Hand-over after the customer visit

The customer builds small handling and assembly cells and sells them through dealers. They want their own compact six-axis jointed arm, about 3,000 a year, to stand on their cell tables and run from their existing control cabinet.

**Work**
- Rated payload 3 kg, with its centre up to 50 mm ahead of the tool face and 50 mm to the side.
- Reach 601 mm from the shoulder to the wrist centre.
- The first three axes must reach 300°/s and the wrist axes 450°/s.
- The base must turn at least 150° each way, and the wrist must bend at least 100° each way.
- Repeatability ±0.03 mm.

**Fit**
- Four M8 anchors on a 150 mm square.
- Tool face to ISO 9409-1-31.5-4-M5.
- The fixed base and everything plugged into it must stay within 210 mm of width, because the tables have rails on both sides.
- The wrist must pass a 150 mm opening in their fixtures.
- At most 30 kg, so that two people can lift it in.
- The cabinet gives 200 V, with three motor channels of 12 A peak and three of 5 A.
- Grippers need four 4 mm air lines and an 8-pin M12 line (24 V, 2 A) at the wrist. No hoses may hang outside the arm.

**Surroundings**
Dry indoor cells, IP40.

**Service**
Dealers must be able to change a motor or a belt on site and restore the axis zeros there. Arms should not come back to the works for that.

**Cost and making**
The arm may cost €5,000 to build, bought parts included. The customer is a machine builder with its own machining and assembly. It has no heat treatment in house, and it will not pay for a progressive press tool.

**Design reasoning**

**What the arm has to hold**

1. **Worst static pose.** The worst case is the arm stretched level. I budget 7 kg for the upper arm, 3 for the forearm, 2 for the wrist and 1 for the head. With the load 725 mm from the shoulder, the moment is 9.81 × (7×0.13 + 3×0.41 + 2×0.54 + 1×0.63 + 3×0.725) = 59 N m. The elbow sees 25 N m by the same sum. The wrist bend sees 3×9.81×0.135 plus 0.3 for the head, which is 4.3 N m.

2. **Gearing without backlash.** One arc minute of play in a planetary gearbox moves the load 725 × 0.00029 = 0.21 mm, seven times the allowance. All six axes therefore use sealed strain-wave units with their own crossed roller bearings.

3. **Three large motors and three small ones.** This follows the cabinet. The 400 W motors draw 8.5 A peak on the 12 A channels, and the 100 W and 50 W motors draw 3 A on the 5 A channels. A1, A2 and A3 share one motor type, and A5 and A6 share another, which keeps purchasing and dealers' stock small. The motors reach 7,000 rpm, or 42,000°/s. At 100:1 that allows 420°/s, while 160:1 would give 262 and miss the target.

| Axis | Total ratio | Rated torque, N m | Static need, N m | Set speed, °/s |
|---|---|---|---|---|
| A1 | 100 | 82 | none | 336 |
| A2 | 100 | 87 | 59 | 336 |
| A3 | 80 | 44 | 25 | 488 |
| A4 | 68 | 15 | 4.3 | 600 |
| A5 | 66.7 | 7 | 4.3 | 529 |
| A6 | 51 | 3.5 | 1.5 | 800 |

Each rating is the least of what motor, reducer and belt allow. On A2 the motor would give 1.27 × 100 × 0.75 = 95 N m, so the reducer sets the limit.

**Getting the hoses through four joints**

4. **A1: motor beside the axis.** A motor in line with the reducer would block the middle, where the harness must rise. The motor stands 49.9 mm behind the axis and drives a hollow size 25 unit by belt. An acetal tube of 22 mm bore carries the 21 mm bundle.

5. **A2: a forked shoulder.** A one-sided shoulder is narrower, but its reducer bore is filled by the motor shaft, so the harness would have to go outside. In the fork, the left cheek holds the reducer, driven directly. The right cheek holds a 90 × 115 mm ball bearing on a hollow steel journal. The journal's 82 mm bore passes the harness, and also the motor, which is 80 mm across its ears.

6. **A3: motor low in the upper arm.** Placed on the elbow axis, this 1.7 kg motor would add 1.7×9.81×0.14 = 2.3 N m to A2 and fill the cable way. It sits 140 mm below the elbow, with a 1:1 belt on the left. The harness enters on the right through a 42 mm bore. One side of the fork comes off, so that the forearm's journal can go in.

7. **A4: hollow again.** The 100 W motor lies above the harness. An aluminium service cover draws off its heat through a 28 × 22 mm pad, 1 mm thick: 0.001/(3×0.028×0.022) = 0.54 K/W.

**A wrist that passes the fixture**

8. **Motors one behind the other.** Each 50 W motor is 80 mm long. End to end they would take 160 mm, which is over the 150 allowed. They lie across the housing in two rows, with one belt under each side cover, and the wrist is 134 mm wide.

9. **A6 driven through A5.** A motor in the head would put 0.34 kg beyond the bend and two leads through a joint that turns 240°. Instead a belt turns a shaft on the A5 line, and mitre gears turn the A6 input. Their backlash is divided by 51 at the flange. The price is shimming at assembly and a controller that corrects for A5.

**A base between rails**

10. **Sockets at the rear.** The drum is 190 mm across at the top. A power socket on its side would stand out 29 mm, without its plug, beyond the 95 mm radius, past the 105 mm available. The sockets sit on a rear plate, with the resolver board behind it.

11. **Anchors.** With the arm upright, A2's peak of 204 N m also produces inertia force: 204/3.2 × 6.0 = 380 N at 0.33 m height. The total is about 330 N m. With the arm over a corner of the foot, one anchor takes 330/0.212 = 1,560 N. An M8 screw of class 8.8 has a proof load of about 21 kN. The pull from a full-speed hit on a stop has still to be worked out.

**Stopping a runaway axis**

12. **A1 stop.** A lug on the column meets a sleeved post 109 mm from the axis, half a degree past ±170°. Peak torque gives 178/0.109 = 1,630 N. At 1,700 N the 10 mm post sees 1,700×16.5/98 = 286 MPa, against a yield of about 750 MPa if its 42CrMo4 is bought quenched and tempered. A full-speed hit is expected to bend it, and it unscrews.

13. **Other stops.** A2, A3 and A5 have polyurethane buffers at the rear end only. In front they land on solid cast metal. A4 and A6 have only the controller's limits. A runaway A4 would overtwist the harness, so it needs a hard stop, or a safe limit in the cabinet, which the customer has yet to confirm.

**Materials that suit 30 kg and €5,000**

14. **Cast links.** Motors and reducers already weigh 12.1 kg, and iron is 2.7 times as dense as aluminium. Milling hollow links from solid wastes most of the block, and pressure die casting cannot hold the sand cores that form the closed rooms. The seven structural pieces are A356 gravity die castings with walls of 3.5 to 6 mm, 1.5° draft and 1.5 mm of machining stock. T6 treatment is sent out.

15. **Covers and sheet.** At 3,000 a year, moulds pay for the PC-ABS covers. With no progressive tool, all sheet parts are laser-cut, and bent where needed.

**Making**
- Structural castings: cast round sand cores, heat-treat outside, machine, paint. In the column, the wrist housing and the head, the seats that must line up are bored in one set-up.
- Pulleys: turned 6061, teeth milled.
- Shafts and journal: 42CrMo4, turned, bearing seats ground.
- Mastering cartridges and flange ring: stainless 303, turned.
- Bought: motors with brakes and resolvers, reducers, belts, bearings, mitre gears, connectors, seals and fasteners.

**Assembly**
1. Screw the A1 unit under the column and the base to it from below. Put the A1 motor in through the open foot.
2. Lower the upper arm into the shoulder. Fit the A2 reducer from the left, then journal, bearing and motor from the right.
3. Fit the forearm with its A3 reducer, close the fork, then fit the A3 motor and belt.
4. Push in the A4 unit, built on the bench, and screw on the wrist housing.
5. Fit the head, the A5 motor, the cross shaft with its mitre gear, the A6 motor, the flange ring with the other gear, the A6 unit and the tool flange.
6. Thread and tie the harness, clamp it to the A2 motor, and wire the rear plate 120 mm off its box.
7. Master the axes and close the covers.

Each belt is tensioned by pulling its motor along slots with a set force. For mastering, A1 to A5 each have a threaded cartridge that guides a gauge into a notch in the next link. A6 uses two ticks and the flange's pin hole.

**Check against the brief**
- Payload 3 kg: the drives hold it on every axis; bearings, castings and acceleration under load to be tested.
- Reach: met, 290 + √(310² + 20²) = 600.6 mm, rounded to 601.
- Speeds: met by gearing, at least 336°/s on the first three axes (300 asked) and 529°/s in the wrist (450 asked).
- Travel: met, ±170° at the base (150 asked) and ±120° at the wrist (100 asked).
- Repeatability: to be tested.
- Anchors and tool face: met, 9 mm holes on a 150 mm square and M5 threads on a 31.5 mm circle.
- Base width: met, 190 mm of 210, with all plugs on the 116 mm wide rear plate. Wrist width: met, 134 mm of 150.
- Mass: not shown yet. 27 kg is specified, against 30 allowed; the parts' masses must be added up from the model.
- Cabinet channels: met, 8.5 A of 12 and 3 A of 5.
- Air and M12 lines: met, four 4 mm tubes and an 8-core lead run inside the arm to a recess under the wrist's left side.
- IP40: to be tested. The shoulder covers clear their neighbours by 0.3 and 0.7 mm. The turning seams are 179.2 − 178.5 = 0.7 mm at the base and 176.0 − 175.3 = 0.7 mm at the forearm, because seams of 1.0 mm would let the 1.0 mm test wire in. Both must be tested for rubbing under full load.
- Site service: not met yet for the A1 and A4 belts. The A1 motor and belt come out through the foot, so the arm must first be unbolted from the table. The harness has no break connector, so the A1 and A4 belts can be changed only with it drawn back. The A4 motor and belt also need the head and the wrist housing taken off. The harness must part at plugs, at the rear plate and in the elbow, so that a new belt slips over its end; whether the elbow has room for its plugs, clear of the length that twists with A4, has to be worked out. The customer must say whether dealers accept the unbolting and the work on the wrist. The gauge restores the zeros of A1 to A5 on site; how closely the ticks and pin hole restore A6 is to be tested.
- €5,000: not costed; the parts list must be priced before release. Shared motors, cast links and laser-cut sheet serve it.

Still open: after a hard hit on a bare front stop, the reducer must be checked and the axis mastered again. Buffers must be added to these stops. The reducer lengths must be confirmed on the supplier's drawings before the dies are cut.

The model below still has the unbroken harness. This holds up its release, because the brief asks for belts that dealers can change.

design.py (build123d, millimetres) builds the pieces and their assembly, and ends with product, the parts list, where each made piece names the folder of its shop programs. Its other words: bodies: what moves as one, the first standing still; joins: how the copies of a body hold; joints: a tree, each at 0 in the pose drawn; couples: gears, screws, belts and cables; cables: drawn only; order: each copy with the way it comes from, and how far; show: about six seconds of the product at work; stands: false if it is held, hung or bolted down; mounted: what a wall, door or bench holds; carries: the load of its use; yearly: how many are made in a year; spec: the ratings, loads, sizes and flows of such a product; drives: what moves each axis; tools: tool points with their payload. Part 1 of 5:

FILE: design.py
"""Six-axis jointed arm, 601 mm reach, 3 kg rated payload."""

import functools
import math
from typing import NamedTuple

from build123d import *


# ======================================================================== axes
SHOULDER_Z = 330  # floor to A2
ARM_LENGTH = 290  # A2 to A3
ELBOW_RISE = 20  # A3 to the line of A4
FOREARM_LENGTH = 310  # A3 to A5
FLANGE_X = 75  # A5 to the tool face
A1, A2, A3, A4, A5 = -44, -28, 90, 0, 31

# Each link is built in its own frame: x forward, y to the robot's left, z up when the link arm is upright and the forearm level.
BASE = Rot(0, 0, -90)
COLUMN = BASE * Rot(0, 0, A1)
ARM = COLUMN * Pos(0, 0, SHOULDER_Z) * Rot(0, A2, 0)
FORE = ARM * Pos(0, 0, ARM_LENGTH) * Rot(0, A3 - 90, 0)
WRIST = FORE * Pos(FOREARM_LENGTH, 0, ELBOW_RISE) * Rot(A4, 0, 0)
HEAD = WRIST * Rot(0, A5, 0)
CENTRE = (0, 0)
SHOULDER = (0, SHOULDER_Z)  # A2 in the column
ELBOW = (0, ARM_LENGTH)  # A3 in the link arm
ROLL = (0, ELBOW_RISE)  # A4 in the forearm

# ======================================================================== shop sizes
STOCK = 1.5  # on cast faces that are machined
DRAFT = math.tan(math.radians(1.5))
PRINT = 22  # length of a core print
OVERRUN = 6  # how far a body is drawn past the face that trims it
FORK_FILLET = 8  # between a cheek and the floor of its fork
LEAD_IN = 0.5
EDGE_BREAK = 0.3  # on a cut edge that a hand meets
PRESS = 0.02  # what a journal has more than its bearing, and a diamond pin's shank more than its hole
FLOAT = 0.4  # behind the outer ring of a support bearing, since the reducer across from it locates the link
SLIP = 0.03  # what a pilot has less than its seat
POINT = 140  # of a carbide drill
PITCH = {2.5: 0.45, 3: 0.5, 4: 0.7, 5: 0.8, 6: 1, 8: 0.75, 12: 1, 16: 1.5}
TAP_DRILL = {2.5: 2.05, 3: 2.5, 4: 3.3, 5: 4.2, 6: 5, 8: 7.25, 12: 11, 16: 14.5}
CLEAR = {2.5: 2.9, 3: 3.4, 4: 4.5, 5: 5.5, 6: 6.6, 8: 9}


def circle_of(pcd, count, start=0.0, at=CENTRE):
    angles = [math.radians(start + 360 * k / count) for k in range(count)]
    return [(at[0] + pcd / 2 * math.cos(a), at[1] + pcd / 2 * math.sin(a)) for a in angles]


def about(at, offsets, angle=0.0):
    c, s = math.cos(math.radians(angle)), math.sin(math.radians(angle))
    return [(at[0] + u * c - v * s, at[1] + u * s + v * c) for u, v in offsets]


def radial(radius, angle, at=CENTRE, half=2.5):
    """A spot at a radius and an angle, and the two ends of a short radial line through it."""
    return about(at, [(radius, 0), (radius - half, 0), (radius + half, 0)], angle)


def corners(u, v):
    return [(u, v), (-u, v), (-u, -v), (u, -v)]


# ======================================================================== bought units
class Reducer(NamedTuple):
    """A sealed strain-wave unit with its crossed roller bearing, along z from the output face to its back."""
    size: int
    ratio: int
    length: float
    flange: float
    flange_z: tuple
    body: float
    outer: tuple  # screw circle of the housing: diameter, count, first angle
    ring: float
    inner: tuple  # tapped circle of the output ring
    screw: float
    shaft: float  # the input, in its bearings and seals
    hollow: float
    shaft_z: tuple
    hub: tuple  # round the input's bearings: diameter, how far it stands out of the output face, how far it reaches in from the back
    seal: float  # bore of the O-ring in the output face
    grams: int
    cover: float = 0  # the diameter of a back cover that stands beyond the flange

    @property
    def gear(self):
        """How long it is without such a cover."""
        return self.flange_z[1] if self.cover else self.length


# A1 to A5 are of the long, high-torque series, whose gear with its bearing is 34, 29, 26.5 and 23.5 long in the sizes 25, 20, 17 and 14.
# The back covers come on top of that. On A5 the cover lies in the mouth of the flexspline, and the wave generator's hub points inward.
REDUCER = {
    "A1": Reducer(25, 80, 37, 110, (17, 34), 90, (102, 12, 0), 85, (77, 16, 180 / 16), 4, 40, 27, (-9, 34), (56, 8, 13), 66, 1900, 80),
    "A2": Reducer(25, 100, 37, 110, (15, 37), 90, (102, 12, 0), 85, (77, 16, 0), 4, 26, 14, (-7.5, 10.5), (30, 0, 4), 56, 1500),
    "A3": Reducer(20, 80, 33.5, 90, (16, 29), 77, (84, 12, 0), 70, (62, 16, 0), 3, 17, 0, (-15.5, 31), (36, 14, 12), 52, 1000, 48),
    "A4": Reducer(17, 50, 32.5, 80, (13.5, 26.5), 67, (74, 12, 15), 60, (54, 16, 180 / 16), 3, 25, 19, (3, 33.5), (36, 0, 12), 45, 650, 62),
    "A5": Reducer(14, 50, 23.5, 70, (9.5, 23.5), 57, (64, 8, 0), 50, (44, 8, 22.5), 3, 13, 8, (3, 21), (22, 0, 8), 35, 400),
    "A6": Reducer(11, 50, 18, 70, (6, 8.5), 57, (64, 8, 22.5), 51, (46, 12, 15), 2.5, 13, 8, (5.8, 14), (20, 0, 3), 18, 280),
}
ACCESS = {"A2": 22, "A6": 14}  # the holes through which these two wave generators are screwed to their shafts


class Motor(NamedTuple):
    """A servo motor with brake and resolver, along z, its face at z = 0 and its shaft upward."""
    watts: int
    frame: float
    round: float
    lengths: tuple  # to the back of the stator, of the brake and of the resolver
    pilot: float
    pcd: float
    screw: float
    shaft: float
    stub: tuple  # its collar and its end
    grams: int


MOTOR = {
    "Large": Motor(400, 60, 68, (72, 102, 125), 50, 70, 4, 14, (2.5, 20), 1700),  # A1, A2, A3
    "Middle": Motor(100, 38, 44, (50, 73, 90), 18, 30, 3, 8, (5.8, 13.5), 550),  # A4
    "Small": Motor(50, 32, 38, (42, 64, 80), 18, 30, 3, 8, (4.8, 12.5), 340),  # A5, A6
}
MOTOR_EARS, MOTOR_FLANGE = 80, 7  # the large motor's flange: across its corners, thickness


class ShaftEnd(NamedTuple):
    """A screw and a washer draw the hub against a collar, so that it drives without play; the key backs them up."""
    collar: float
    screw: tuple  # thread, length
    washer: tuple  # diameter, thickness


SHAFT_END = {14: ShaftEnd(17, (5, 12), (19, 1.5)), 8: ShaftEnd(10.5, (3, 8), (12, 0.8))}  # by shaft
END_GAP = 0.5  # how far a hub stands past the end of its shaft
KEY = {36: (3, 14, 1.8, 1.4), 23: (2, 6, 1.2, 1), 14: (5, 14, 3, 2.3), 8: (2, 6, 1.2, 1)}  # DIN 6885 A: width, length, depth in shaft and hub
SHAFT_FLAT = 0.5


class Plug(NamedTuple):
    """An angled plug with a latch on its +x side; its nose goes in along -y."""
    half: float  # the width of its nose, from the middle
    thick: float  # likewise
    high: float
    lead: float  # the height at which its lead enters


PLUG = {"Large": Plug(7, 3.5, 12, 7.5), "Small": Plug(4.8, 3.5, 9, 5.5), "Feedback": Plug(4.5, 2.5, 6, 3)}
PLUG_NOSE, PLUG_WALL = 3.5, 1.5
LATCH, LATCH_BARB = (0.7, 3), (0.5, 2)  # thickness and width; how far its barb stands out, and how deep it lies
# bore, outside, width, grams
BEARING = {"6818": (90, 115, 13, 280), "6810": (50, 65, 7, 52), "6807": (35, 47, 7, 30), "6201": (12, 32, 10, 37), "688": (8, 16, 5, 4)}
SPIRAL_RING = {90: 4, 50: 3}  # by journal: the width of its band
SPIRAL_T, GROOVE_WIDTH, GROOVE_DEPTH, GROOVE_LAND = 0.8, 1, 0.75, 2
MITRE_TEETH, MITRE_FACE, MITRE_HUB = 20, 4.5, 16  # module 1
MITRE_BACK, MITRE_SET = 20, 16.5  # from the apex to its back and to its set screw


# ======================================================================== belts and pulleys
class Pulley(NamedTuple):
    """An HTD pulley along z: its flange below z = 0, its teeth above."""
    pitch: int
    teeth: int
    bore: float
    rim: float
    flange: float
    screw: tuple = ()  # on a hollow shaft, a set screw in the flange, across from the key: thread, length, height

    @property
    def length(self):
        return self.flange + HTD[self.pitch].width

    @property
    def across(self):
        return round(self.pitch * self.teeth / math.pi - HTD[self.pitch].under, 2)


class Profile(NamedTuple):
    under: float  # tips below the pitch circle, on the diameter
    gap: float
    depth: float
    tip: float  # radius
    width: float
    belt: float
    back: float


HTD = {5: Profile(1.14, 3, 2.2, 0.6, 11, 9, 1.7), 3: Profile(0.76, 2, 1.2, 0.3, 7, 6, 1.2)}
PULLEY = {
    "Large motor pulley": Pulley(5, 24, 14, 42, 7),
    "A1 pulley": Pulley(5, 30, 36, 52, 7, (4, 6, -3.5)),
    "Small motor pulley": Pulley(3, 24, 8, 25, 1.2),
    "A4 pulley": Pulley(3, 32, 23, 33, 6, (3, 4, -3)),
    "A5 pulley": Pulley(3, 32, 8, 33, 1.2),
}
# Pitch, length, and the centre distance at which the belt is stretched by 0.1 to 0.2%. With both pulleys on, each motor is pulled along
# its slots with twice the tension of a strand, and only then screwed down: 70 N on A1, 50 on A3, 30 on A4, 25 on A5 and 15 on A6.
BELT = {"A1": (5, 235, 49.9), "A3": (5, 400, 140.2), "A4": (3, 141, 28.4), "A5": (3, 237, 76.5), "A6": (3, 291, 109.6)}
BELT_PULLEYS = {
    "A1": ("Large motor pulley", "A1 pulley"),
    "A3": ("Large motor pulley", "Large motor pulley"),
    "A4": ("Small motor pulley", "A4 pulley"),
    "A5": ("Small motor pulley", "A5 pulley"),
    "A6": ("Small motor pulley", "Small motor pulley"),
}

# ======================================================================== base
FOOT, FOOT_H = 179, 20
FOOT_PAD, FOOT_RELIEF = 48, 2  # where the corner pads begin, and how far they stand out
FOOT_NOTCH, FOOT_NOTCH_DEPTH = (36, 27), 6  # half widths at its mouth and at its floor
FOOT_POCKET = ((87, 99), (-15, 15))  # along and across a diagonal
FOOT_PINS = [(82, 55), (-82, -55)]
ANCHORS = corners(75, 75)
EARTH_PAD = (0, 15)
FOOT_STUD, FOOT_STUD_H = (55, -83), 12  # for the cell's bonding strap
DRUM_R, DRUM_TOP = (88, 95), 178.5  # the radius at the floor and at the top
BASE_WALL = 6
BOX_Z, BOX_FRONT = (14, 177), -50  # the connector box
BOX_HALF, BOX_CORNER = 62, 12
# The A1 stop, in a well in the box. Its sleeve takes about 10 J. From full speed with 3 kg (59 J) the post bends by 20 degrees,
# at the 7.5 kN that its thread and the lug bear, and is then replaced.
STOP, STOP_POST, STOP_BUFFER, STOP_TOP = (-109, 0), 10, 20, 199.5
STOP_Z, STOP_WELL, STOP_THREAD = 165, 24, (16, 20)
ANCHOR_SEAT, ANCHOR_SEAT_Z = 17, 17
A1_FACE = 174.5  # where the reducer's output ring sits
DECK_T, DECK_RIB = 7, 30
DECK_BOSS, DECK_UNDER, DECK_BORE = 94, 164, 60  # the boss under the reducer
A1_MOTOR = (-BELT["A1"][2], 0)
A1_PLATE_Z, A1_BELT_Z = 142, 158.5
A1_PLATE_SLOTS = [(22, 44), (-4, 41), (-4, -41), (22, -44)]  # from the motor
HATCH_R, HATCH_D, HATCH_Z = 78, 166, 6  # the opening in the foot, and the seat of its plate
HATCH_SCREWS = circle_of(150, 3)
BASE_BRACKET, BASE_BRACKET_Z = (30, 51), 160.5
BASE_EARTH = (-16, -62)  # under the deck

# ======================================================================== connector plate and board
PANEL_LEAN, PANEL_X, PANEL_Z = 3, -167, 87
PANEL = Rot(0, PANEL_LEAN, 0)
PANEL_SIZE, SHEET = (116, 154), 2
PANEL_WAY = 120  # so far the plate stands off its box while it is wired; every lead has a service loop for it
PANEL_SCREWS = about((0, PANEL_Z), [(y, z) for y in (-52, 52) for z in (-66, 0, 66)])
POWER_SOCKET, POWER_CUT, POWER_SCREWS = (0, PANEL_Z - 52), (60, 35), corners(41.5, 16)  # a bulkhead housing of size 10 B
DATA_SOCKET = (-34, PANEL_Z - 10)
USER_SOCKET, GAUGE_SOCKET = (-12, PANEL_Z - 10), (8, PANEL_Z - 10)
AIR_INLETS = about((32, PANEL_Z - 6), corners(7, 7))
EARTH_STUD = (32, PANEL_Z - 25)
BOARD, BOARD_T, BOARD_HOLES = (88, 62), 1.6, corners(39, 26)
BOARD_AT, BOARD_POSTS = (0, PANEL_Z + 39), 10
RESOLVER_PLUGS = [(y, z) for z in (-11, -22) for y in (-23.5, 0, 23.5)]
DATA_PLUG, GAUGE_PLUG, PLUG_H = (-24, 25), (39.5, -3), 2

# ======================================================================== column
COLUMN_Z = 179.2  # its underside, 0.7 over the deck, which keeps out a 1 mm wire
SKIRT_TOP = 192  # the seam under the right cover
COLUMN_ROOM_Z = SKIRT_TOP - 0.2  # the floor of the room inside, which runs out under the right cover
DECK_GAP = 0.7  # between the deck and the left cover, which turns over it
SHOULDER_GAP, SHOULDER_HALF = 50.5, 105  # from the middle to a cheek, and to the face of its cover
COLUMN_WALL, COVER_WALL = 5, 2.5
COVER_LAND = 2.5  # between a shoulder cover's seam and its bevel
COVER_ROUND = 2  # in the inside corners of the elbow and wrist covers
# z; front and rear in the middle; the cover seam's y, front and rear; the bevel's inner edge, front x y and rear x y; the side
COLUMN_ROWS = [
    (174, 95, -95, 52, 79.5, -79.5, 64, 70, -64, 70, 95),
    (194, 95, -95, 52, 79.5, -79.5, 63, 71, -63, 71, 95),
    (212, 88, -95, 62, 71, -72, 49, 81.5, -52, 80, 95),
    (234, 66, -95, 77, 55, -60, 30, 91, -41, 88, 96),
    (255, 54, -93, 85.5, 46.5, -57, 21, 95.5, -38, 94, 97.5),
    (280, 56, -88, 90.5, 49, -60, 27, 99.5, -42, 99, 100.5),
    (305, 65, -77, 94, 58, -63, 40, 103.5, -46, 103.5, 104),
    (320, 69, -70.5, 95, 62.5, -63.5, 46, 105, -47, 105, 105),
    (SHOULDER_Z, 69.5, -69.5, 95, 63.5, -63.5, 47, SHOULDER_HALF, -47, SHOULDER_HALF, SHOULDER_HALF),
]
COLUMN_FLOOR = [(104, 192), (78, 212), (55, 230), (28, 245), (2, 249), (-38, 233), (-70, 220), (-104, 209)]  # the ramp between the cheeks
CHEEK_BEVEL = [(-76, SHOULDER_GAP - 1), (-84, SHOULDER_GAP + 4), (-100, SHOULDER_GAP + 4)]  # room for an overrun of A2
COLUMN_LAND = ((74, 110), (-22, 22))  # under the front of the ramp
LUG, LUG_HALF = [(85, 176), (113, 177), (113, 190), (85, 200)], 8  # it meets the A1 stop
PAD_AT, PAD_SIZE, PAD_Y = (0, 218), (54, 22), 101  # the oval pad on the left cover
PAD_SCREWS = [(12, 217), (-12, 217)]
PAD_BOSS_Y = 86
LEFT_COVER_SCREWS = circle_of(REDUCER["A2"].outer[0], 2, -15, SHOULDER)
RIGHT_COVER_SCREWS = [((28, 271), -82), ((61, 212), -58), ((-47, 284), -84), ((-61, 212), -58)]  # spot and y
A1_TUBE_BORE, A1_DOME = 30, 124
A1_SEAT, A1_BACK = A1_FACE + REDUCER["A1"].gear, A1_FACE + REDUCER["A1"].length  # over the reducer's flange, and over its cover
A2_FACE, A2_BEARING_Y = 47.5, -60
A2_BOSSES, A2_ROOM = (126, 121), 117  # in the right and the left cheek, and the way in to them
COLUMN_BRACKET, COLUMN_BRACKET_Y, COLUMN_BRACKET_LEAN = (-17, 246), -62, 15
COLUMN_EARTH, COLUMN_EARTH_Y = (24, 252), -64

# ======================================================================== link arm
HUB_HALF, HUB_RIM = 49.5, (118, 124)  # half width; diameter of each end, at its face and behind it
HUB_ARC, ELBOW_ARC = (175, 270, 380), (-9, 90, 168)  # start, middle and end of the outline's two arcs
ELBOW_GAP, ELBOW_SEAM = 50, 72  # from the middle to a cheek, and to its cover
SIDE_SEAM, SIDE_FOOT = -20, 84  # y and z of the joint with the right side
ARM_WALL = 4.5
ARM_LEVELS = (63, 90, 125, 175, 235)
# the outline on the ridge and at the cover seam: hub radius, elbow radius, front and rear at each level
ARM_RIDGE = (70, 52, (45, 37, 35, 36, 43), (-79, -80, -79, -75, -66))
ARM_EDGE = (65, 48.5, (37, 30, 29.5, 33, 40.5), (-71, -69, -66, -62, -56))
WAIST_CENTRE = (-18, 171)
WAIST = [(61, 90), (63, 72), (66, 61), (75, 51), (89, 47), (110, 49)]  # radius, y
FORK_FLOOR = [(58, 125), (27, 173), (13, 192.5), (-2, 201), (-16, 195.5), (-30, 188.7), (-60, 172), (-95, 153)]
FORK_LIP, ARM_LAND = [(31, 157), (19, 177)], ((-85, -70), (88, 124))  # solid behind the fork's front lip, and where the A2 buffer strikes
ELBOW_COVER = [(ELBOW_SEAM, 0), (85, 1), (96, 16)]  # y, inset
ELBOW_SCREWS = [(35.5, 248), (-46, 262), (22.5, 137), (-58, 140)]
SIDE_SCREWS = [(22, 101), (-60, 101), (-4, 192), (21, 170), (-56, 152)]
SIDE_SEAT = -36  # under their heads
SIDE_PINS, SIDE_PIN_DEPTH = [(25, 146), (-67, 128)], 6.5  # a dowel and a diamond pin
HUB_INSIDE = 37.5  # the face for the A2 motor
JOURNAL_FLANGE, JOURNAL_T = 107, 4
JOURNAL_PILOT, JOURNAL_BORE = 88, 82  # the A2 motor comes out through it
JOURNAL_SCREWS = circle_of(100, 8, 22.5)
A2_OUTPUT_SCREWS = [p for k, p in enumerate(circle_of(*REDUCER["A2"].inner)) if k % 4 != 2]  # none under the motor's ears
A3_FACE, A3_SEAT, A3_BEARING_Y = 52, 62, -53  # under the reducer's output ring, its screws and the bearing
A3_BOSS, A3_BORE = 76, 40  # the bore in the left cheek
A3_LEAN = -7  # of the belt
A3_MOTOR = about(ELBOW, [(0, -BELT["A3"][2])], A3_LEAN)[0]
A3_PLATE_Y, A3_BELT_Y = 58, 67.5
A3_PLATE_SLOTS = [(35.5, 5), (10, 39), (-10, 39), (-35.5, 5)]  # from the motor
A3_MOTOR_ROOM, A3_FLARE = 1.5, (45.5, 51.2)  # between the motor and the cast walls, and from where to where that room widens
ARM_BRACKET, ARM_BRACKET_Y = (-28, 226), -62
ARM_EARTH, ARM_EARTH_Y = (14, 218), -62

# ======================================================================== forearm
FORE_SEAM = 175.3  # with the wrist housing, which turns 0.7 ahead of it
FORE_HALF, FORE_HUB_R = 49, 48.5
FORE_BACK, FORE_WALL = -51, 4
# x; top; half width and its height; the crease's y and z; bottom
FORE_ROWS = [
    (-54, 43, 35, 6, 28, -24, -34),
    (-28, 63, 43, 10, 38, -42, -50),
    (0, 70, 46, 15, 42, -51, -55),
    (30, 73, 46, 20, 42, -43, -50),
    (67, 75, 47, 22, 40, -28, -40),
    (110, 75, 49, 22, 39, -17, -32),
    (145, 74, 51, 21, 39, -14.5, -32),
    (178, 72, 52, 20, 39, -14.4, -32),
]
REAR_COVER_ROWS = [(0, 1), (5, 0.88), (10, 0.68), (13.5, 0.46), (15, 0.28)]  # how far behind the seam, and how large
REAR_COVER_SCREWS = [(0, 35), (0, -26)]
REAR_GATE_Z, GATE_RELIEF = 5, 0.6  # room for the vestige of the rear cover's gate, in its seam on the right
FORE_INSERT, FORE_INSERT_Y = (85, 22), 46  # the screw in the left flank
FORE_STUD, FORE_STUD_Z = (38, -30), 60  # the screw on the right shoulder
FORE_MARK = (4, -45.5)  # a dimple in the rim of the hub, underneath
FORE_BORES = (42, 76)  # in the journal and behind the A3 reducer
FORE_BRACKET, FORE_BRACKET_Y = (-20, -19.5), -37
FORE_EARTH = (24, -18)  # level with the bracket
SERVICE_X, SERVICE_Z = (46, 92), 60  # the opening over the A4 motor
SERVICE_SCREWS = [(sum(SERVICE_X) / 2, y) for y in (26, -26)]
# Ahead of the opening, the bulkhead runs back as an arch over the motor, which takes the blow of the A3 buffer (8.5 kN at most),
# and as a keel, on which a forward overrun of A3 ends.
FORE_LAND_X, FORE_ARCH_Z, FORE_KEEL_Z, MOTOR_WAY = 97, (46, 68.5), -22, 21
THERMAL_PAD, THERMAL_GAP, SERVICE_LAND = ((59, 87), (-11, 11)), 1, (58, 88)  # between the A4 motor and the cover
A4_FACE, A4_BORE = 162, 66
A4_MOTOR = (0, ELBOW_RISE + BELT["A4"][2])
A4_PLATE_X, A4_BELT_X = 111.5, 122.5
A4_POSTS, A4_BOSS = about((0, -4), corners(22, 8)), 3  # on the back of the reducer
A4_HOUSING_SCREWS = [p for p in circle_of(*REDUCER["A4"].outer, ROLL) if p[1] < ELBOW_RISE + 30]
A4_OUTPUT_SCREWS = [p for p in circle_of(*REDUCER["A4"].inner) if abs(p[1]) < 20]

# ======================================================================== wrist housing
WRIST_BACK, WRIST_EARS, WRIST_TIP = -134, -130, 39  # x of its back, of the covers' back and of its tip
WRIST_GAP, WRIST_SEAM = 35.5, 46  # from the middle to a cheek, and to its cover
WRIST_NECK, WRIST_SPIGOT = 80, -150  # the neck inside the forearm, and its end
WRIST_WALL, WRIST_INSIDE, WRIST_BORE = 3.5, -141, 36
# x; half height at the side and in the middle; half width
WRIST_ROWS = [
    (WRIST_BACK, 21, 52, 52),
    (-122, 33, 51.5, 50),
    (-105, 41, 50.5, 47.5),
    (-85, 43, 49, 47.5),
    (-60, 42.5, 47, 47.5),
    (-30, 41, 44, 47.5),
    (0, WRIST_TIP, 41, 47.5),
]
WRIST_FORK = [(-71, 56), (-63, 36), (-56.5, 23)]  # its floor: x, and how far below the middle
WRIST_FORK_TOP = [WRIST_FORK[0], (-66.5, 36), (WRIST_FORK[-1][0], 19)]  # above the middle, with room for a buffer
WRIST_COVER = [(WRIST_SEAM, 0), (54, 0.5), (68, 17)]  # y, inset
WRIST_COVER_RIM = [(WRIST_EARS, 22), (-120, 35), (-100, 42), (-55, 42.3), (0, WRIST_TIP)]  # x, half height
WRIST_RIDGE, WRIST_ROOF = 67, 7  # y of the ridge on a cover, and the slope to each side
WRIST_COVER_WALL = 2
WRIST_COVER_SCREWS = [(32, 0), (-60, 36), (-60, -36)]
WRIST_PORT, WRIST_PORT_D = (-28, -24), 14
RECESS_X, RECESS_Y, RECESS_Z = (-118, -71), (19, 41.5), -28  # for the user's fittings
USER_OUTLET = (-80.5, 30.5)
AIR_OUTLETS = about((-103, 30.5), corners(5, 5))
AIR_BARBS, RECESS_WALL = (-55, -125, -100, -85), 4  # where each outlet's elbow points, inside the wall
A5_MOTOR = (-BELT["A5"][2], 0)
A6_MOTOR = (-BELT["A6"][2], 0)
WRIST_BELT_Y, WRIST_PLATE_SLOTS = 52, corners(7, 22.5)
LID_WINDOW, LID_SIZE, LID_T = (61, 36.4), (69, 38), 1.5
LID_SCREWS = corners(31, 15)
A5_BORES = (BEARING["6201"][1], 43)  # in the right and the left cheek
WRIST_EARTH = (A6_MOTOR[0], -22.5)  # on the right cover's face
A5_BEARING_Y = 37.5
A5_PILOT = 2.5  # how far the bearing in the right cheek stands into the A5 reducer: it centres it on the line of both seats

# ======================================================================== head and flange
HEAD_HALF, HEAD_NOSE = 34.5, 46
# x; half height at the side and in the middle; half width
HEAD_ROWS = [(0, 39, 40.5, HEAD_HALF), (15, 36.5, 40, HEAD_HALF), (28, 28.5, 38.5, HEAD_HALF), (38, 16, 36.5, HEAD_HALF),
             (48, 6, 35, HEAD_HALF)]
HEAD_FILLER, HEAD_FILLER_X = (10, 0), -HEAD_ROWS[0][2]  # its plug reaches into the gear shroud
HEAD_MARKS = [((42, 12.5), HEAD_HALF - 0.5), ((41, 17), HEAD_HALF - 2)]  # on the left of the nose, above and below: spot and y
HEAD_TICK = [(38, 0), (42, 0)]
RING_D, RING_FRONT = 70, 57.5
RING_PILOT, RING_PILOT_DEPTH, SNOUT_D = 40, 4, 22
HEAD_BORE, HEAD_WAY = 56, 29  # behind the A5 reducer, and round the bright ring's snout
A5_BACK = REDUCER["A5"].length - WRIST_GAP
A5_SPARE_HOLE, *A5_HOUSING_SCREWS = circle_of(*REDUCER["A5"].outer)  # the hole over the snout takes a plug
PLUG_SHANK, PLUG_HEAD = (3.9, 6), (5.5, 1.5)  # diameter and length of each
# The shroud shuts the mitre gears into a room of 18 cm3, which is filled with 13 cm3 of soft grease (NLGI 1): they dip in it in every pose.
SHROUD_BORE, SHROUD_WALL, SHROUD_PLAY = 29, 2, 0.2
SHROUD_CONE, SHROUD_NECK, SHROUD_SPOUT = (15, 19), 23.4, 24  # along A5: where it narrows, and its end; its end along A6
SHIM = (10, 0.3)  # behind each mitre gear, chosen from 0.1 to 0.5 for the backlash and the contact pattern
# from the output face of the A5 reducer: the ends of its shaft, and of the collar between its pulley and its bearing
A5_SHAFT, A5_COLLAR, A5_COLLAR_D = (-24.2, 10), (WRIST_GAP - WRIST_BELT_Y, A5_PILOT - BEARING["6201"][2]), 15
# from the wrist centre, along either bevel shaft
SHAFT_BEARINGS, SHAFT_ENDS, SHAFT_FLAT_END = (MITRE_BACK + SHIM[1], 42), (7.5, 59.7), 19
SHAFT_COLLAR, SHAFT_SHOULDER = SHAFT_END[8].collar, WRIST_BELT_Y
CARTRIDGE_FLANGE, CARTRIDGE_END = 39, 47
CARTRIDGE_SCREWS = circle_of(28.5, 4, 45)
A6_FACE = 66
TOOL_RIM, TOOL_RECESS, TOOL_PCD = 40, (20, 6), 31.5  # ISO 9409-1-31.5-4-M5
TOOL_BASE, TOOL_BASE_T = 53, 3
TOOL_PILOT, TOOL_DOWEL = 24, circle_of(34, 1, 22.5)[0]

# ======================================================================== mastering and end stops
# With the link arm upright, the forearm level and the other axes at 0, each cartridge looks at a notch in the next link. The gauge is
# screwed on to its nose (M8 x 0.75) until it stands on the collar, and its probe finds the bottom of the notch.
# A6 is set by two ticks, and by the pin hole of its flange, which a diamond pin sets on the reducer.
A1_GAUGE, *A1_NOTCH = radial(79, 153)  # in a well in the column's rear ramp, over the deck
A2_GAUGE, A2_NOTCH = radial(63, 270, SHOULDER)[0], radial(63, 270)[1:]  # under the left shoulder cover
A3_GAUGE, A3_NOTCH = radial(42, -60, ELBOW)[0], radial(42, -60)[1:]  # under the right elbow cover
A4_GAUGE, *A4_NOTCH = radial(167, 0)  # on top of the forearm, over the wrist's neck
A5_NOTCH = radial(math.hypot(*WRIST_PORT), math.degrees(math.atan2(*WRIST_PORT[::-1])))[1:]  # behind the port
GAUGE_SEAT = {"A1": 188, "A2": 59, "A3": -58.5, "A4": 71.5, "A5": WRIST_SEAM}
GAUGE_THREAD, GAUGE_RELIEF, GAUGE_HEAD, GAUGE_WAY = (8, 8), (6.8, 1.5), (12, 8), 3  # diameter and length of each; the way for the probe
GAUGE_COLLAR, GAUGE_KEY = 2, (4, 2.5)  # its height; the hexagon socket by which the cartridge is screwed in: across flats, depth
CAPPED = ("A2", "A3", "A4")  # these cartridges lead into the arm, and wear a protective cap
GAUGE_CAP = (7.8, 0.8)  # its bore and wall
TICK = 0.4  # deep


class Buffer(NamedTuple):
    """A polyurethane buffer on a cast seat that leans about y. It is met half a degree past the range, and can give 45% of its height."""
    spot: tuple
    lean: float
    d: float
    high: float

    @property
    def frame(self):
        return Pos(self.spot[0], 0, self.spot[1]) * Rot(0, self.lean, 0)

    def recess(self):
        return self.frame * turned("Z", [(self.d + 3, 0), (self.d + 7, self.high)])

    def boss(self, deep):
        return self.frame * turned("Z", [(14, -deep), (14, -7), (self.d + 7, -3), (self.d + 10, 6)])


A2_BUFFER = Buffer((-77.5, 209.3), -14.5, 36, 16)  # behind the shoulder, for 55 J
A3_BUFFER = Buffer((-63.7, 161.8), -25.5, 25, 13)  # at the back of the elbow's fork, for 25 J
BUFFER_STUD = 8  # M6
A5_PAD, A5_PAD_AT = (26, 12, 4), 11  # on the upper slope of the wrist's fork, for 3.5 J: its size, and its middle up the slope

# ======================================================================== small pieces
PLATE, WRIST_PLATE, A4_PLATE = 4, 2.5, 3  # thickness of the motor plates
CABLE_TUBE = {"A1": (25, 22, 73, 44), "A4": (18, 16, 55.5, 42)}  # outside, bore, length, flange
BRACKET = (24, 14, 18)  # width, foot, upright
BRACKET_T, BRACKET_PITCH = 1.5, 12
BUSH = (41, 16, 5)  # it grips the harness in the wrist's neck: outside, bore, length
# The clamp at the moving end of the A2 loop: a holder on the back of the motor's brake, and a saddle that squeezes the harness
# against its tongue in a rubber liner. Measured from the axis; all of it passes through the shoulder journal.
HOLDER_Y, HOLDER_SCREWS = HUB_INSIDE - MOTOR["Large"].lengths[1], circle_of(51, 2)
HOLDER_BORE, HOLDER_TONGUE = 43, (27, -29.2, 11)  # round the resolver; half the tongue's width, its underside and its length
HOLDER_EAR, HOLDER_EYE = (38, -12, 5), (31, -5)  # an ear's edge, lower and upper corner; the eye for a tie
SADDLE_T, SADDLE_Z, SADDLE_SCREW, SADDLE_BEND = 1, (3, 11), 23.5, 1
SADDLE_SIDE = [(19, -34.9), (8, -39.1)]  # the corners of its middle line
LINER_T, LINER_Z = 0.8, (2, 12.5)  # as squeezed
MOTOR_TIE_LENGTH = 11  # inside the tie that holds the A2 motor's own two leads to an ear
TIE_CENTRE, TIE_BORE, TIE_BAND = (21.6, 15), 22, (3.6, 1)  # the loop of a cable tie, from its bracket

# ======================================================================== plain bodies and machined features
def point(axis, spot, level):
    """The place at a level along an axis. A spot is (y, z) across X, (x, z) across Y and (x, y) across Z."""
    u, v = spot
    return Vector({"X": (level, u, v), "Y": (u, level, v), "Z": (u, v, level)}[axis[-1]])


def sign(side):
    return -1 if side[0] == "-" else 1


def facing(side, spot, level):
    """A plane whose z points to that side."""
    return Plane(point(side, spot, level), point(side, (1, 0), 0), point(side, CENTRE, sign(side)))


def line(a, b):
    return Edge.make_line(a, b)


def path(*points):
    return [line(a, b) for a, b in zip(points, points[1:])]


def swung(edges, angle, axis):
    return Solid.revolve(Face(Wire(edges)), angle, axis)


def turned(axis, profile, spot=CENTRE):
    """A round body from its outline of (diameter, level)."""
    rim = [(0, profile[0][1]), *(p for p in profile if p[0]), (0, profile[-1][1])]
    points = [point(axis, (spot[0] + d / 2, spot[1]), level) for d, level in rim]
    return swung(path(*points, points[0]), 360, Axis(point(axis, spot, 0), point(axis, CENTRE, 1)))


def rod(axis, d, a, b, spot=CENTRE):
    return Solid.make_cylinder(d / 2, abs(b - a), facing(axis[-1], spot, min(a, b)))


def rods(axis, d, a, b, spots):
    return [rod(axis, d, a, b, spot) for spot in spots]


def box(axis, a, b, u, v):
    return prism(axis, a, b, [(u[0], v[0]), (u[1], v[0]), (u[1], v[1]), (u[0], v[1])])


def prism(axis, a, b, outline):
    return Solid.extrude(Face(Wire.make_polygon([point(axis, p, a) for p in outline])), point(axis, CENTRE, b - a))


def oblong(axis, level, u, v, radius):
    sharp = Wire.make_polygon([point(axis, p, level) for p in ((u[0], v[0]), (u[1], v[0]), (u[1], v[1]), (u[0], v[1]))])
    return Face(sharp).fillet_2d(radius, sharp.vertices()).outer_wire()


def window(axis, a, b, u, v, radius):
    return Solid.extrude(Face(oblong(axis, a, u, v, radius)), point(axis, CENTRE, b - a))


def lug(axis, d, a, b, spot, toward, reach=14):
    """A screw boss with a web that ties it to the wall that lies away from a point."""
    angle = math.degrees(math.atan2(spot[1] - toward[1], spot[0] - toward[0]))
    p = [point(axis, q, a) for q in about(spot, [(0, d / 2), (-d / 2, 0), (0, -d / 2), (reach, -d / 2), (reach, d / 2)], angle)]
    return Solid.extrude(Face(Wire([Edge.make_three_point_arc(*p[:3]), *path(*p[2:], p[0])])), point(axis, CENTRE, b - a))


def ridge(along, level, rise):
    """All that lies beyond a roof over the parting plane: it gives a face of stock its draft."""
    roof = [(-300, level - rise * 300 * DRAFT), (0, level), (300, level - rise * 300 * DRAFT), (300, level + rise * 60),
            (-300, level + rise * 60)]
    return prism(along, -300, 300, [p[::-1] for p in roof] if along == "Z" else roof)


class Holes(NamedTuple):
    """Holes from one side: drilled, tapped (to that depth of thread), reamed, or spot-faced flat."""
    name: str
    side: str
    spots: list
    face: float
    d: float
    depth: float
    kind: str = "drill"
    above: float = 0.5

    def outline(self):
        """Diameters and depths below the face."""
        d, depth = self.d, self.depth
        if self.kind == "flat":
            return [(d, -self.above), (d, depth)]
        core, deep = {"drill": (d, depth), "ream": (d - 0.2, depth + 1), "tap": (TAP_DRILL.get(d), depth + 2 * PITCH.get(d, 0))}[self.kind]
        step = [(d, depth), (core, depth)] if core < d else []
        return [(d, -self.above), *step, (core, deep), (0, deep + core / 2 / math.tan(math.radians(POINT / 2)))]

    def solids(self):
        return [turned(self.side, [(d, self.face - sign(self.side) * depth) for d, depth in self.outline()], spot) for spot in self.spots]


class Seat(NamedTuple):
    """A round seat milled down to its floor. One with a mouth is a fit, with a lead-in there; inner is the hole that the casting has."""
    name: str
    side: str
    spot: tuple
    d: float
    floor: float
    top: float
    inner: float = 0
    mouth: float = None
    bored_from: str = ""  # the other side, if it is bored in the set-up of what must run in line with it

    def solids(self):
        if self.mouth is None:
            return [rod(self.side, self.d, self.floor, self.top, self.spot)]
        return [turned(self.side,
                       [(self.d, self.floor),
                        (self.d, self.mouth - sign(self.side) * LEAD_IN),
                        (self.d + 2 * LEAD_IN + 0.4, self.mouth + sign(self.side) * 0.2)],
                       self.spot)]


class LeadIn(NamedTuple):
    """A chamfer on the far mouth of a bore."""
    name: str
    side: str
    spot: tuple
    d: float
    mouth: float

    def solids(self):
        s = sign(self.side)
        return [turned(self.side, [(self.d - 1, self.mouth - s * (LEAD_IN + 0.5)), (self.d + 2 * LEAD_IN + 0.4, self.mouth + s * 0.2)], self.spot)]


class Sink(NamedTuple):
    """Round mouths that lie too deep for a chamfer mill; the point of a long drill breaks their edge."""
    name: str
    side: str
    spots: list
    face: float
    d: float
    drill: float

    def level(self, d):
        return self.face + sign(self.side) * ((d - self.d) / 2 / math.tan(math.radians(POINT / 2)) - EDGE_BREAK)

    def solids(self):
        return [turned(self.side, [(d, self.level(d)) for d in (self.d - 1, self.drill)], spot) for spot in self.spots]


class BackFace(NamedTuple):
    """A face cut from behind, through its own bore."""
    name: str
    side: str
    spot: tuple
    d: float
    level: float
    bore: float

    def solids(self):
        return [rod(self.side, self.d, self.level, self.level - 4 * sign(self.side), self.spot)]


class Spigot(NamedTuple):
    """A journal milled round, down to its shoulder."""
    name: str
    side: str
    spot: tuple
    d: float
    floor: float
    end: float
    outer: float

    def solids(self):
        s = sign(self.side)
        keep = turned(self.side, [(self.d, self.floor - s), (self.d, self.end - s * LEAD_IN), (self.d - 2 * LEAD_IN - 2, self.end + s)],
                      self.spot)
        return [rod(self.side, self.outer, self.floor, self.end + s / 2, self.spot) - keep]


class Groove(NamedTuple):
    """A groove for a retaining ring, from the face of the bearing outward."""
    name: str
    side: str
    spot: tuple
    journal: float
    level: float

    @property
    def d(self):
        return self.journal - 2 * GROOVE_DEPTH

    def solids(self):
        ends = self.level, self.level + sign(self.side) * GROOVE_WIDTH
        return [rod(self.side, self.journal + 2, *ends, self.spot) - rod(self.side, self.d, *ends, self.spot)]


class Flat(NamedTuple):
    """A face milled over a rectangle, in passes along u (0) or v (1) that run out at both ends."""
    name: str
    side: str
    level: float
    top: float
    u: tuple
    v: tuple
    along: int = 0

    def solids(self):
        return [box(self.side, self.level, self.top + sign(self.side), self.u, self.v)]


class Notch(NamedTuple):
    """A V of 90 degrees between two spots: for a gauge's probe, or as a tick."""
    name: str
    side: str
    ends: list
    face: float
    depth: float = 1

    def solids(self):
        a, b = (point(self.side, spot, self.face - sign(self.side) * self.depth) for spot in self.ends)
        up = point(self.side, CENTRE, sign(self.side) * (self.depth + 0.8))
        across = (b - a).normalized().cross(up)
        tips = [swung(path(p, p + up + across * way, p + up, p), 180, Axis(p, up)) for p, way in ((a, -1), (b, 1))]
        return [Solid.extrude(Face(Wire.make_polygon([a, a + up + across, a + up - across])), b - a).fuse(*tips)]


class Keyway(NamedTuple):
    """A closed keyway in the +x side of a shaft along z, midway between two levels."""
    shaft: float
    ends: tuple
    side: str = "+X"

    @property
    def seat(self):
        """Where the key lies."""
        return Location(facing(self.side, (0, sum(self.ends) / 2), self.shaft / 2 - KEY[self.shaft][2]))

    def solids(self):
        return [self.seat * parallel_key(self.shaft)]


def parallel_key(shaft):
    """Along y, lying on z = 0."""
    width, length, _, _ = KEY[shaft]
    with BuildPart() as part:
        with BuildSketch() as outline:
            SlotOverall(length, width, 90)
        extrude(outline.sketch, width)
    return part.part


def hub_keyway(shaft, a, b):
    width, _, _, deep = KEY[shaft]
    return box("Z", a, b, (0, shaft / 2 + deep), (-width / 2, width / 2))


def tapped(name, side, spots, face, d, depth):
    return Holes(name, side, spots, face, d, depth, "tap")


def spot_faces(name, side, spots, level, d, above):
    return Holes(name, side, spots, level, d, 0, "flat", above)


def gauge_hole(axis, side, spot, wall):
    """The seat of a mastering cartridge, and its thread through the wall."""
    return (spot_faces("mastering seat", side, [spot], GAUGE_SEAT[axis], GAUGE_HEAD[0] + 2, 11),
            tapped("mastering cartridge", side, [spot], GAUGE_SEAT[axis], GAUGE_THREAD[0], wall + 2 * PITCH[GAUGE_THREAD[0]]))


BUFFER_HOLE = tapped("buffer", "+Z", [CENTRE], 0, 6, BUFFER_STUD + 1.5)  # square to its seat


def machined(blank, features):
    with BuildPart() as part:
        add(blank)
        for feature in features:
            add(feature.solids(), mode=Mode.SUBTRACT, clean=False)
    return part.part


# ======================================================================== lofted bodies
def curve(*points):
    return Edge.make_spline([Vector(p) for p in points], parameters=list(range(len(points))))


def bow(a, mid, b):
    """An arc through three points, as a spline that lofts evenly."""
    a, mid, b = Vector(a), Vector(mid), Vector(b)
    guide = line(a, b) if (mid - a).cross(b - a).length < 1e-3 else Edge.make_three_point_arc(a, mid, b)
    return curve(*(guide @ (k / 8) for k in range(9)))


def eased(rows, at):
    """The row at a place between the given ones, on a curve that never overshoots them."""
    rates = [[(v - u) / (b[0] - a[0]) for u, v in zip(a, b)] for a, b in zip(rows, rows[1:])]
    slopes = [rates[0], *([2 * p * q / (p + q) if p * q > 0 else 0 for p, q in zip(a, b)] for a, b in zip(rates, rates[1:])), rates[-1]]
    k = max([0] + [i for i in range(len(rows) - 1) if rows[i][0] <= at])
    h = rows[k + 1][0] - rows[k][0]
    t = (at - rows[k][0]) / h
    return [(1 + 2 * t) * (1 - t) ** 2 * a + t * (1 - t) ** 2 * h * p + t * t * (3 - 2 * t) * b + t * t * (t - 1) * h * q
            for a, b, p, q in zip(rows[k], rows[k + 1], slopes[k], slopes[k + 1])]


def lofted(section, rows, count, start=None, end=None):
    start, end = rows[0][0] if start is None else start, rows[-1][0] if end is None else end
    return Solid.make_loft([section(*eased(rows, start + (end - start) * k / (count - 1))) for k in range(count)])


def capped(body, rim, axis):
    """A loft closed by half a turn of its end section's rim about the axis."""
    end = min(body.faces().filter_by(GeomType.PLANE), key=lambda f: (f.center() - axis.position).length)
    faces = [f for f in body.faces() if f != end] + [Face.revolve(edge, 180, axis) for edge in rim]
    for corner in (rim[0] @ 0, rim[-1] @ 1):
        arc = [corner] + [Vertex(corner).rotate(axis, a).center() for a in (90, 180)]
        faces.append(Face(Wire([Edge.make_three_point_arc(*arc), line(arc[2], arc[0])])))
    return Solid(Shell(faces))

def fork(floor, half, top, radius, lower=0.0):
    """The gap between two cheeks, over a floor that is rounded into them."""
    points = [(x, -half, z - lower) for x, z in floor]
    edges = [Edge.make_spline(points), *path(points[-1], (floor[-1][0], -half, top), (floor[0][0], -half, top), points[0])]
    gap = Solid.extrude(Face(Wire(edges)), (0, 2 * half, 0))
    return gap.fillet(radius, gap.edges().filter_by(GeomType.BSPLINE))


def flat_sided(x, side, middle, half, edge):
    """A section with arched top and bottom, whose corners lie at y = edge."""
    a, b, c, d = ((x, y, z) for y, z in corners(edge, side))
    return Wire([bow(a, (x, 0, middle), b), bow(b, (x, -half, 0), c), bow(c, (x, 0, -middle), d), bow(d, (x, half, 0), a)])


def barrelled(rows, count, way, start=None, end=None):
    """A flat-sided loft along x, closed at x = 0 by half a barrel about y."""
    _, side, middle, half = rows[-1 if way > 0 else 0]
    return capped(lofted(functools.partial(flat_sided, edge=half), rows, count, start, end),
                  [bow((0, half, side), (0, 0, middle), (0, -half, side))], Axis((0, 0, 0), (0, way, 0)))


class Casting(NamedTuple):
    """What the die forms, and the sand cores that stand in it."""
    # It goes out to be heat-treated to T6 (yield 185 MPa) before it is machined.
    # The fillets of R1.5 in its inside corners are left out
    outside: Part
    cores: list

    def blank(self):
        with BuildPart() as part:
            add(self.outside)
            for core in self.cores:
                add(core, mode=Mode.SUBTRACT, clean=False)
        return part.part


# ======================================================================== base
def drum_d(z, wall=0.0):
    return 2 * (DRUM_R[0] + (DRUM_R[1] - DRUM_R[0]) * z / DRUM_TOP - wall)


def foot_section(x, less):
    y, top = FOOT / 2 - abs(x) * DRAFT - less, FOOT_H + 1 - abs(x) * DRAFT
    return Wire.make_polygon([(x, -y, -OVERRUN), (x, y, -OVERRUN), (x, y, top), (x, -y, top)])


def box_section(x, wall):
    less = wall + (BOX_FRONT - x) * DRAFT
    return oblong("X", x, (less - BOX_HALF, BOX_HALF - less), (BOX_Z[0] + less, BOX_Z[1] - less), BOX_CORNER - wall)


def earth_pad_section(x, half):
    return oblong("X", x, (-half, half), (EARTH_PAD[1] - half + 2, EARTH_PAD[1] + half - 2), 1)


def base_outside():
    """The die parts at x = 0."""
    half, low, high = FOOT / 2, -OVERRUN, DRUM_TOP + OVERRUN
    (wide, narrow), deep = FOOT_NOTCH, FOOT_NOTCH_DEPTH
    with BuildPart() as part:
        # the foot, with rounded corners and a notch in front
        rows = [(-half, 5), (2 - half, 1.5), (6 - half, 0), (0, 0), (half - 6, 0), (half - 2, 1.5), (half, 5)]
        add(Solid.make_loft([foot_section(*row) for row in rows], ruled=True))
        notch = [(half + 1, wide), (half - deep, narrow), (half - deep, -narrow), (half + 1, -wide)]
        add(prism("Z", low - 1, FOOT_H + 2, notch), mode=Mode.SUBTRACT)
        # the drum, and the pad for the earth screw
        add(turned("Z", [(drum_d(low), low), (drum_d(high), high)]))
        add(Solid.make_loft([earth_pad_section(half - 5, 7.5), earth_pad_section(half + 0.5, 7)]))
        # the connector box with its leaning rear face
        add(Solid.make_loft([box_section(BOX_FRONT, 0), box_section(PANEL_X - OVERRUN, 0)]))
        add(PANEL * box("X", PANEL_X, PANEL_X - 30, (-80, 80), (-20, 200)), mode=Mode.SUBTRACT)
        # stock on the deck and under the foot
        add([ridge("Y", DRUM_TOP + STOCK + DRUM_R[1] * DRAFT, 1), ridge("Y", -STOCK - half * DRAFT - 0.5, -1)], mode=Mode.SUBTRACT)
    return part.part


def base_core():
    deck, sill, slab = DRUM_TOP - DECK_T, HATCH_Z + 8, FOOT / 2 + 8
    hatch, seat, (x, y) = HATCH_D - 2 * STOCK, REDUCER["A1"].ring - 2 * STOCK, BASE_BRACKET
    opening = [(hatch, -PRINT), (hatch, HATCH_Z - STOCK), (2 * HATCH_R, HATCH_Z - STOCK), (2 * HATCH_R, sill)]
    wall = [(drum_d(sill + 5, BASE_WALL), sill + 5), (drum_d(deck - 5, BASE_WALL), deck - 5), (drum_d(deck, BASE_WALL + 5), deck)]
    boss = [(DECK_BOSS + 10, deck), (DECK_BOSS, DECK_UNDER - STOCK), (DECK_BORE, DECK_UNDER - STOCK), (DECK_BORE, A1_FACE + STOCK)]
    with BuildPart() as part:
        # the rooms in the drum and in the box
        add(turned("Z", [*opening, *wall, *boss, (seat, A1_FACE + STOCK), (seat, DRUM_TOP + PRINT)]))
        add(Solid.make_loft([box_section(BOX_FRONT - 6, BASE_WALL), box_section(PANEL_X - PRINT, BASE_WALL)]))
        # the underside of the foot, with a pocket in each corner
        add(box("Z", -PRINT, -STOCK, (-slab, slab), (-slab, slab)))
        add([Rot(0, 0, angle) * window("Z", -PRINT / 2, FOOT_H / 2 + 2, *FOOT_POCKET, 3) for angle in (45, 135, 225, 315)])
        # lugs for the bottom plate
        add([lug("Z", 14, HATCH_Z - STOCK, sill + 3, spot, CENTRE) for spot in HATCH_SCREWS], mode=Mode.SUBTRACT)
        # a rib under the deck, which also feeds the reducer's boss
        add(box("Z", DECK_UNDER - STOCK, DRUM_TOP, (DECK_BOSS / 2 - 2, DRUM_R[1]), (-DECK_RIB / 2, DECK_RIB / 2)), mode=Mode.SUBTRACT)
        # posts for the motor plate; bosses for the stop, the earth lug and the cable bracket
        posts = rods("Z", 13, A1_PLATE_Z - STOCK, DRUM_TOP, about(A1_MOTOR, A1_PLATE_SLOTS))
        foot = STOP_Z - STOP_THREAD[1]
        stop = turned("Z", [(12, foot - 12), (26, foot - 6), (28, STOP_Z - 8), (STOP_WELL + 10, STOP_Z - 3), (STOP_WELL + 10, DRUM_TOP)], STOP)
        add([*posts, stop, rod("Z", 12, DECK_UNDER - STOCK, DRUM_TOP, BASE_EARTH)], mode=Mode.SUBTRACT)
        add(window("Z", BASE_BRACKET_Z, DRUM_TOP, (x - 12, x + 12), (y - 7, y + 7), 5), mode=Mode.SUBTRACT)
        # lugs for the connector plate
        add([PANEL * lug("X", 11, PANEL_X, PANEL_X + 14, spot, (0, spot[1]), 8) for spot in PANEL_SCREWS], mode=Mode.SUBTRACT)
    return part.part


def stop_core():
    """It lightens the boss of the stop, which would freeze last."""
    well, hole, floor = STOP_WELL - 2 * STOCK, TAP_DRILL[STOP_THREAD[0]] - 2 * STOCK, STOP_Z + STOCK
    return turned("Z", [(hole - 1, STOP_Z - STOP_THREAD[1] - 2), (hole, floor), (well, floor), (well, DRUM_TOP + PRINT)], STOP)


@functools.cache
def base_casting():
    return Casting(base_outside(), [base_core(), stop_core()])


def bracket_screws(spot, angle=0):
    return about(spot, [(BRACKET_PITCH / 2, 0), (-BRACKET_PITCH / 2, 0)], angle)


def bracket_boss(spot, level, angle=90):
    return Pos(spot[0], 0, spot[1]) * Rot(0, -angle, 0) * window("Y", -52, level, (-12, 12), (-6, 6), 5)


def base_features():
    unit, over, across = REDUCER["A1"], (-100, 100), (-FOOT_PAD, FOOT_PAD)
    posts = about(A1_MOTOR, A1_PLATE_SLOTS)
    return [Flat("foot", "-Z", 0, -4, over, over),
            Flat("relief", "-Z", FOOT_RELIEF, 0, over, across),
            Flat("relief", "-Z", FOOT_RELIEF, 0, across, over, 1),
            Seat("bottom plate seat", "-Z", CENTRE, HATCH_D, HATCH_Z, -1, 132),
            spot_faces("motor plate posts", "-Z", posts, A1_PLATE_Z, 16, 2),
            tapped("motor plate", "-Z", posts, A1_PLATE_Z, 4, 10),
            spot_faces("room for the motor's end screw", "-Z", [A1_MOTOR], DECK_UNDER, 16, 2),
            tapped("bottom plate", "-Z", HATCH_SCREWS, HATCH_Z, 4, 8),
            tapped("cable bracket", "-Z", bracket_screws(BASE_BRACKET), BASE_BRACKET_Z, 3, 8),
            spot_faces("earth lug seat", "-Z", [BASE_EARTH], DECK_UNDER, 16, 2),
            tapped("earth lug", "-Z", [BASE_EARTH], DECK_UNDER, 4, 8),
            Holes("anchor holes", "-Z", ANCHORS, 0, CLEAR[8], FOOT_H + 2),
            Holes("locating pins", "-Z", FOOT_PINS, 0, 6, 10, "ream"),
            Flat("deck", "+Z", DRUM_TOP, DRUM_TOP + 4, over, over),
            Seat("A1 output seat", "+Z", CENTRE, unit.ring, A1_FACE, DRUM_TOP + 1, DECK_BORE, DRUM_TOP),
            BackFace("underside of the deck", "+Z", CENTRE, 88, DECK_UNDER, DECK_BORE),
            Holes("A1 output screws", "+Z", circle_of(*unit.inner), A1_FACE, CLEAR[unit.screw], A1_FACE - DECK_UNDER + 1),
            Notch("A1 mastering notch", "+Z", A1_NOTCH, DRUM_TOP),
            spot_faces("stop's well", "+Z", [STOP], STOP_Z, STOP_WELL, DRUM_TOP + 1 - STOP_Z),
            tapped("stop", "+Z", [STOP], STOP_Z, STOP_THREAD[0], STOP_THREAD[1] + 2.5),
            spot_faces("anchor seats", "+Z", ANCHORS, ANCHOR_SEAT_Z, ANCHOR_SEAT, 3),
            Sink("edge of the anchor seats", "+Z", ANCHORS, FOOT_H + 1 - abs(ANCHORS[0][0]) * DRAFT, ANCHOR_SEAT, 20),
            tapped("earth screw", "+X", [EARTH_PAD], FOOT / 2 + 0.5, 3, 7)]


PANEL_HOLES = tapped("connector plate", "-X", PANEL_SCREWS, PANEL_X, 4, 8)  # square to the leaning rear face
FOOT_TOP = Pos(*FOOT_STUD, FOOT_H + 1 - FOOT_STUD[0] * DRAFT) * Rot(0, math.degrees(math.atan(DRAFT)), 0)
FOOT_STUD_HOLE = tapped("bonding stud", "+Z", [CENTRE], 0, 4, 9.5)  # square to the drafted top of the foot


def make_base():
    with BuildPart() as part:
        add(machined(base_casting().blank(), base_features()))
        add([PANEL * hole for hole in PANEL_HOLES.solids()] + [FOOT_TOP * hole for hole in FOOT_STUD_HOLE.solids()], mode=Mode.SUBTRACT, clean=False)
    return part.part


# ======================================================================== column
def column_section(z, front, rear, y, a, b, *_):
    return Wire([bow((a, -y, z), (front, 0, z), (a, y, z)), line((a, y, z), (b, y, z)), bow((b, y, z), (rear, 0, z), (b, -y, z)),
                 line((b, -y, z), (a, -y, z))])


def column_room_section(z, front, rear, y, a, b, *_):
    """The room, which runs out through both covers' openings."""
    y, a, b, out = y - 3, a - COLUMN_WALL, b + COLUMN_WALL, SHOULDER_HALF + PRINT
    return Wire([bow((a, -y, z), (front - COLUMN_WALL, 0, z), (a, y, z)), *path((a, y, z), (a, out, z), (b, out, z), (b, y, z)),
                 bow((b, y, z), (rear + COLUMN_WALL, 0, z), (b, -y, z)), *path((b, -y, z), (b, -out, z), (a, -out, z), (a, -y, z))])


def column_dome():
    """It covers the A1 reducer and carries it."""
    return turned("Z", [(A1_DOME, COLUMN_ROWS[0][0] + 0.5), (A1_DOME, A1_SEAT + 4), (A1_DOME - 8, A1_SEAT + 8)])


def pad_posts():
    return rods("Y", 11, 44, PAD_BOSS_Y + STOCK, PAD_SCREWS)


def column_outside():
    """The die parts at y = 0."""
    z, front, _, y, a = COLUMN_ROWS[-1][:5]
    low, _, _, seam_y, seam_x = COLUMN_ROWS[0][:5]
    with BuildPart() as part:
        # the body between the two covers, round at the top
        add(capped(lofted(column_section, COLUMN_ROWS, 16), [bow((a, -y, z), (front, 0, z), (a, y, z))], Axis((0, 0, z), (0, -1, 0))))
        # the skirt under the right cover
        rim = [(seam_x - 1, 3 - seam_y), (seam_x - 1, -seam_y - 0.6), (0, -DRUM_R[1]), (1 - seam_x, -seam_y - 0.6),
               (1 - seam_x, 3 - seam_y)]
        rim = [point("Z", spot, low + 1) for spot in rim]
        skirt = Face(Wire([Edge.make_three_point_arc(*rim[1:4]), *path(rim[3], rim[4], rim[0], rim[1])]))
        add(Solid.extrude(skirt, (0, 0, SKIRT_TOP - low - 1)), clean=False)
        # the lug for the A1 stop
        flanks = [[(x - less, side * LUG_HALF, z - less * (z > COLUMN_Z)) for x, z in LUG] for side, less in ((-1, 0.3), (0, 0), (1, 0.3))]
        add(Solid.make_loft([Wire.make_polygon(flank) for flank in flanks], ruled=True), clean=False)
        add([column_dome(), *pad_posts()], clean=False)
        # stock on the underside
        add(ridge("X", COLUMN_Z - STOCK - DRUM_R[1] * DRAFT, -1), mode=Mode.SUBTRACT, clean=False)
    return part.part
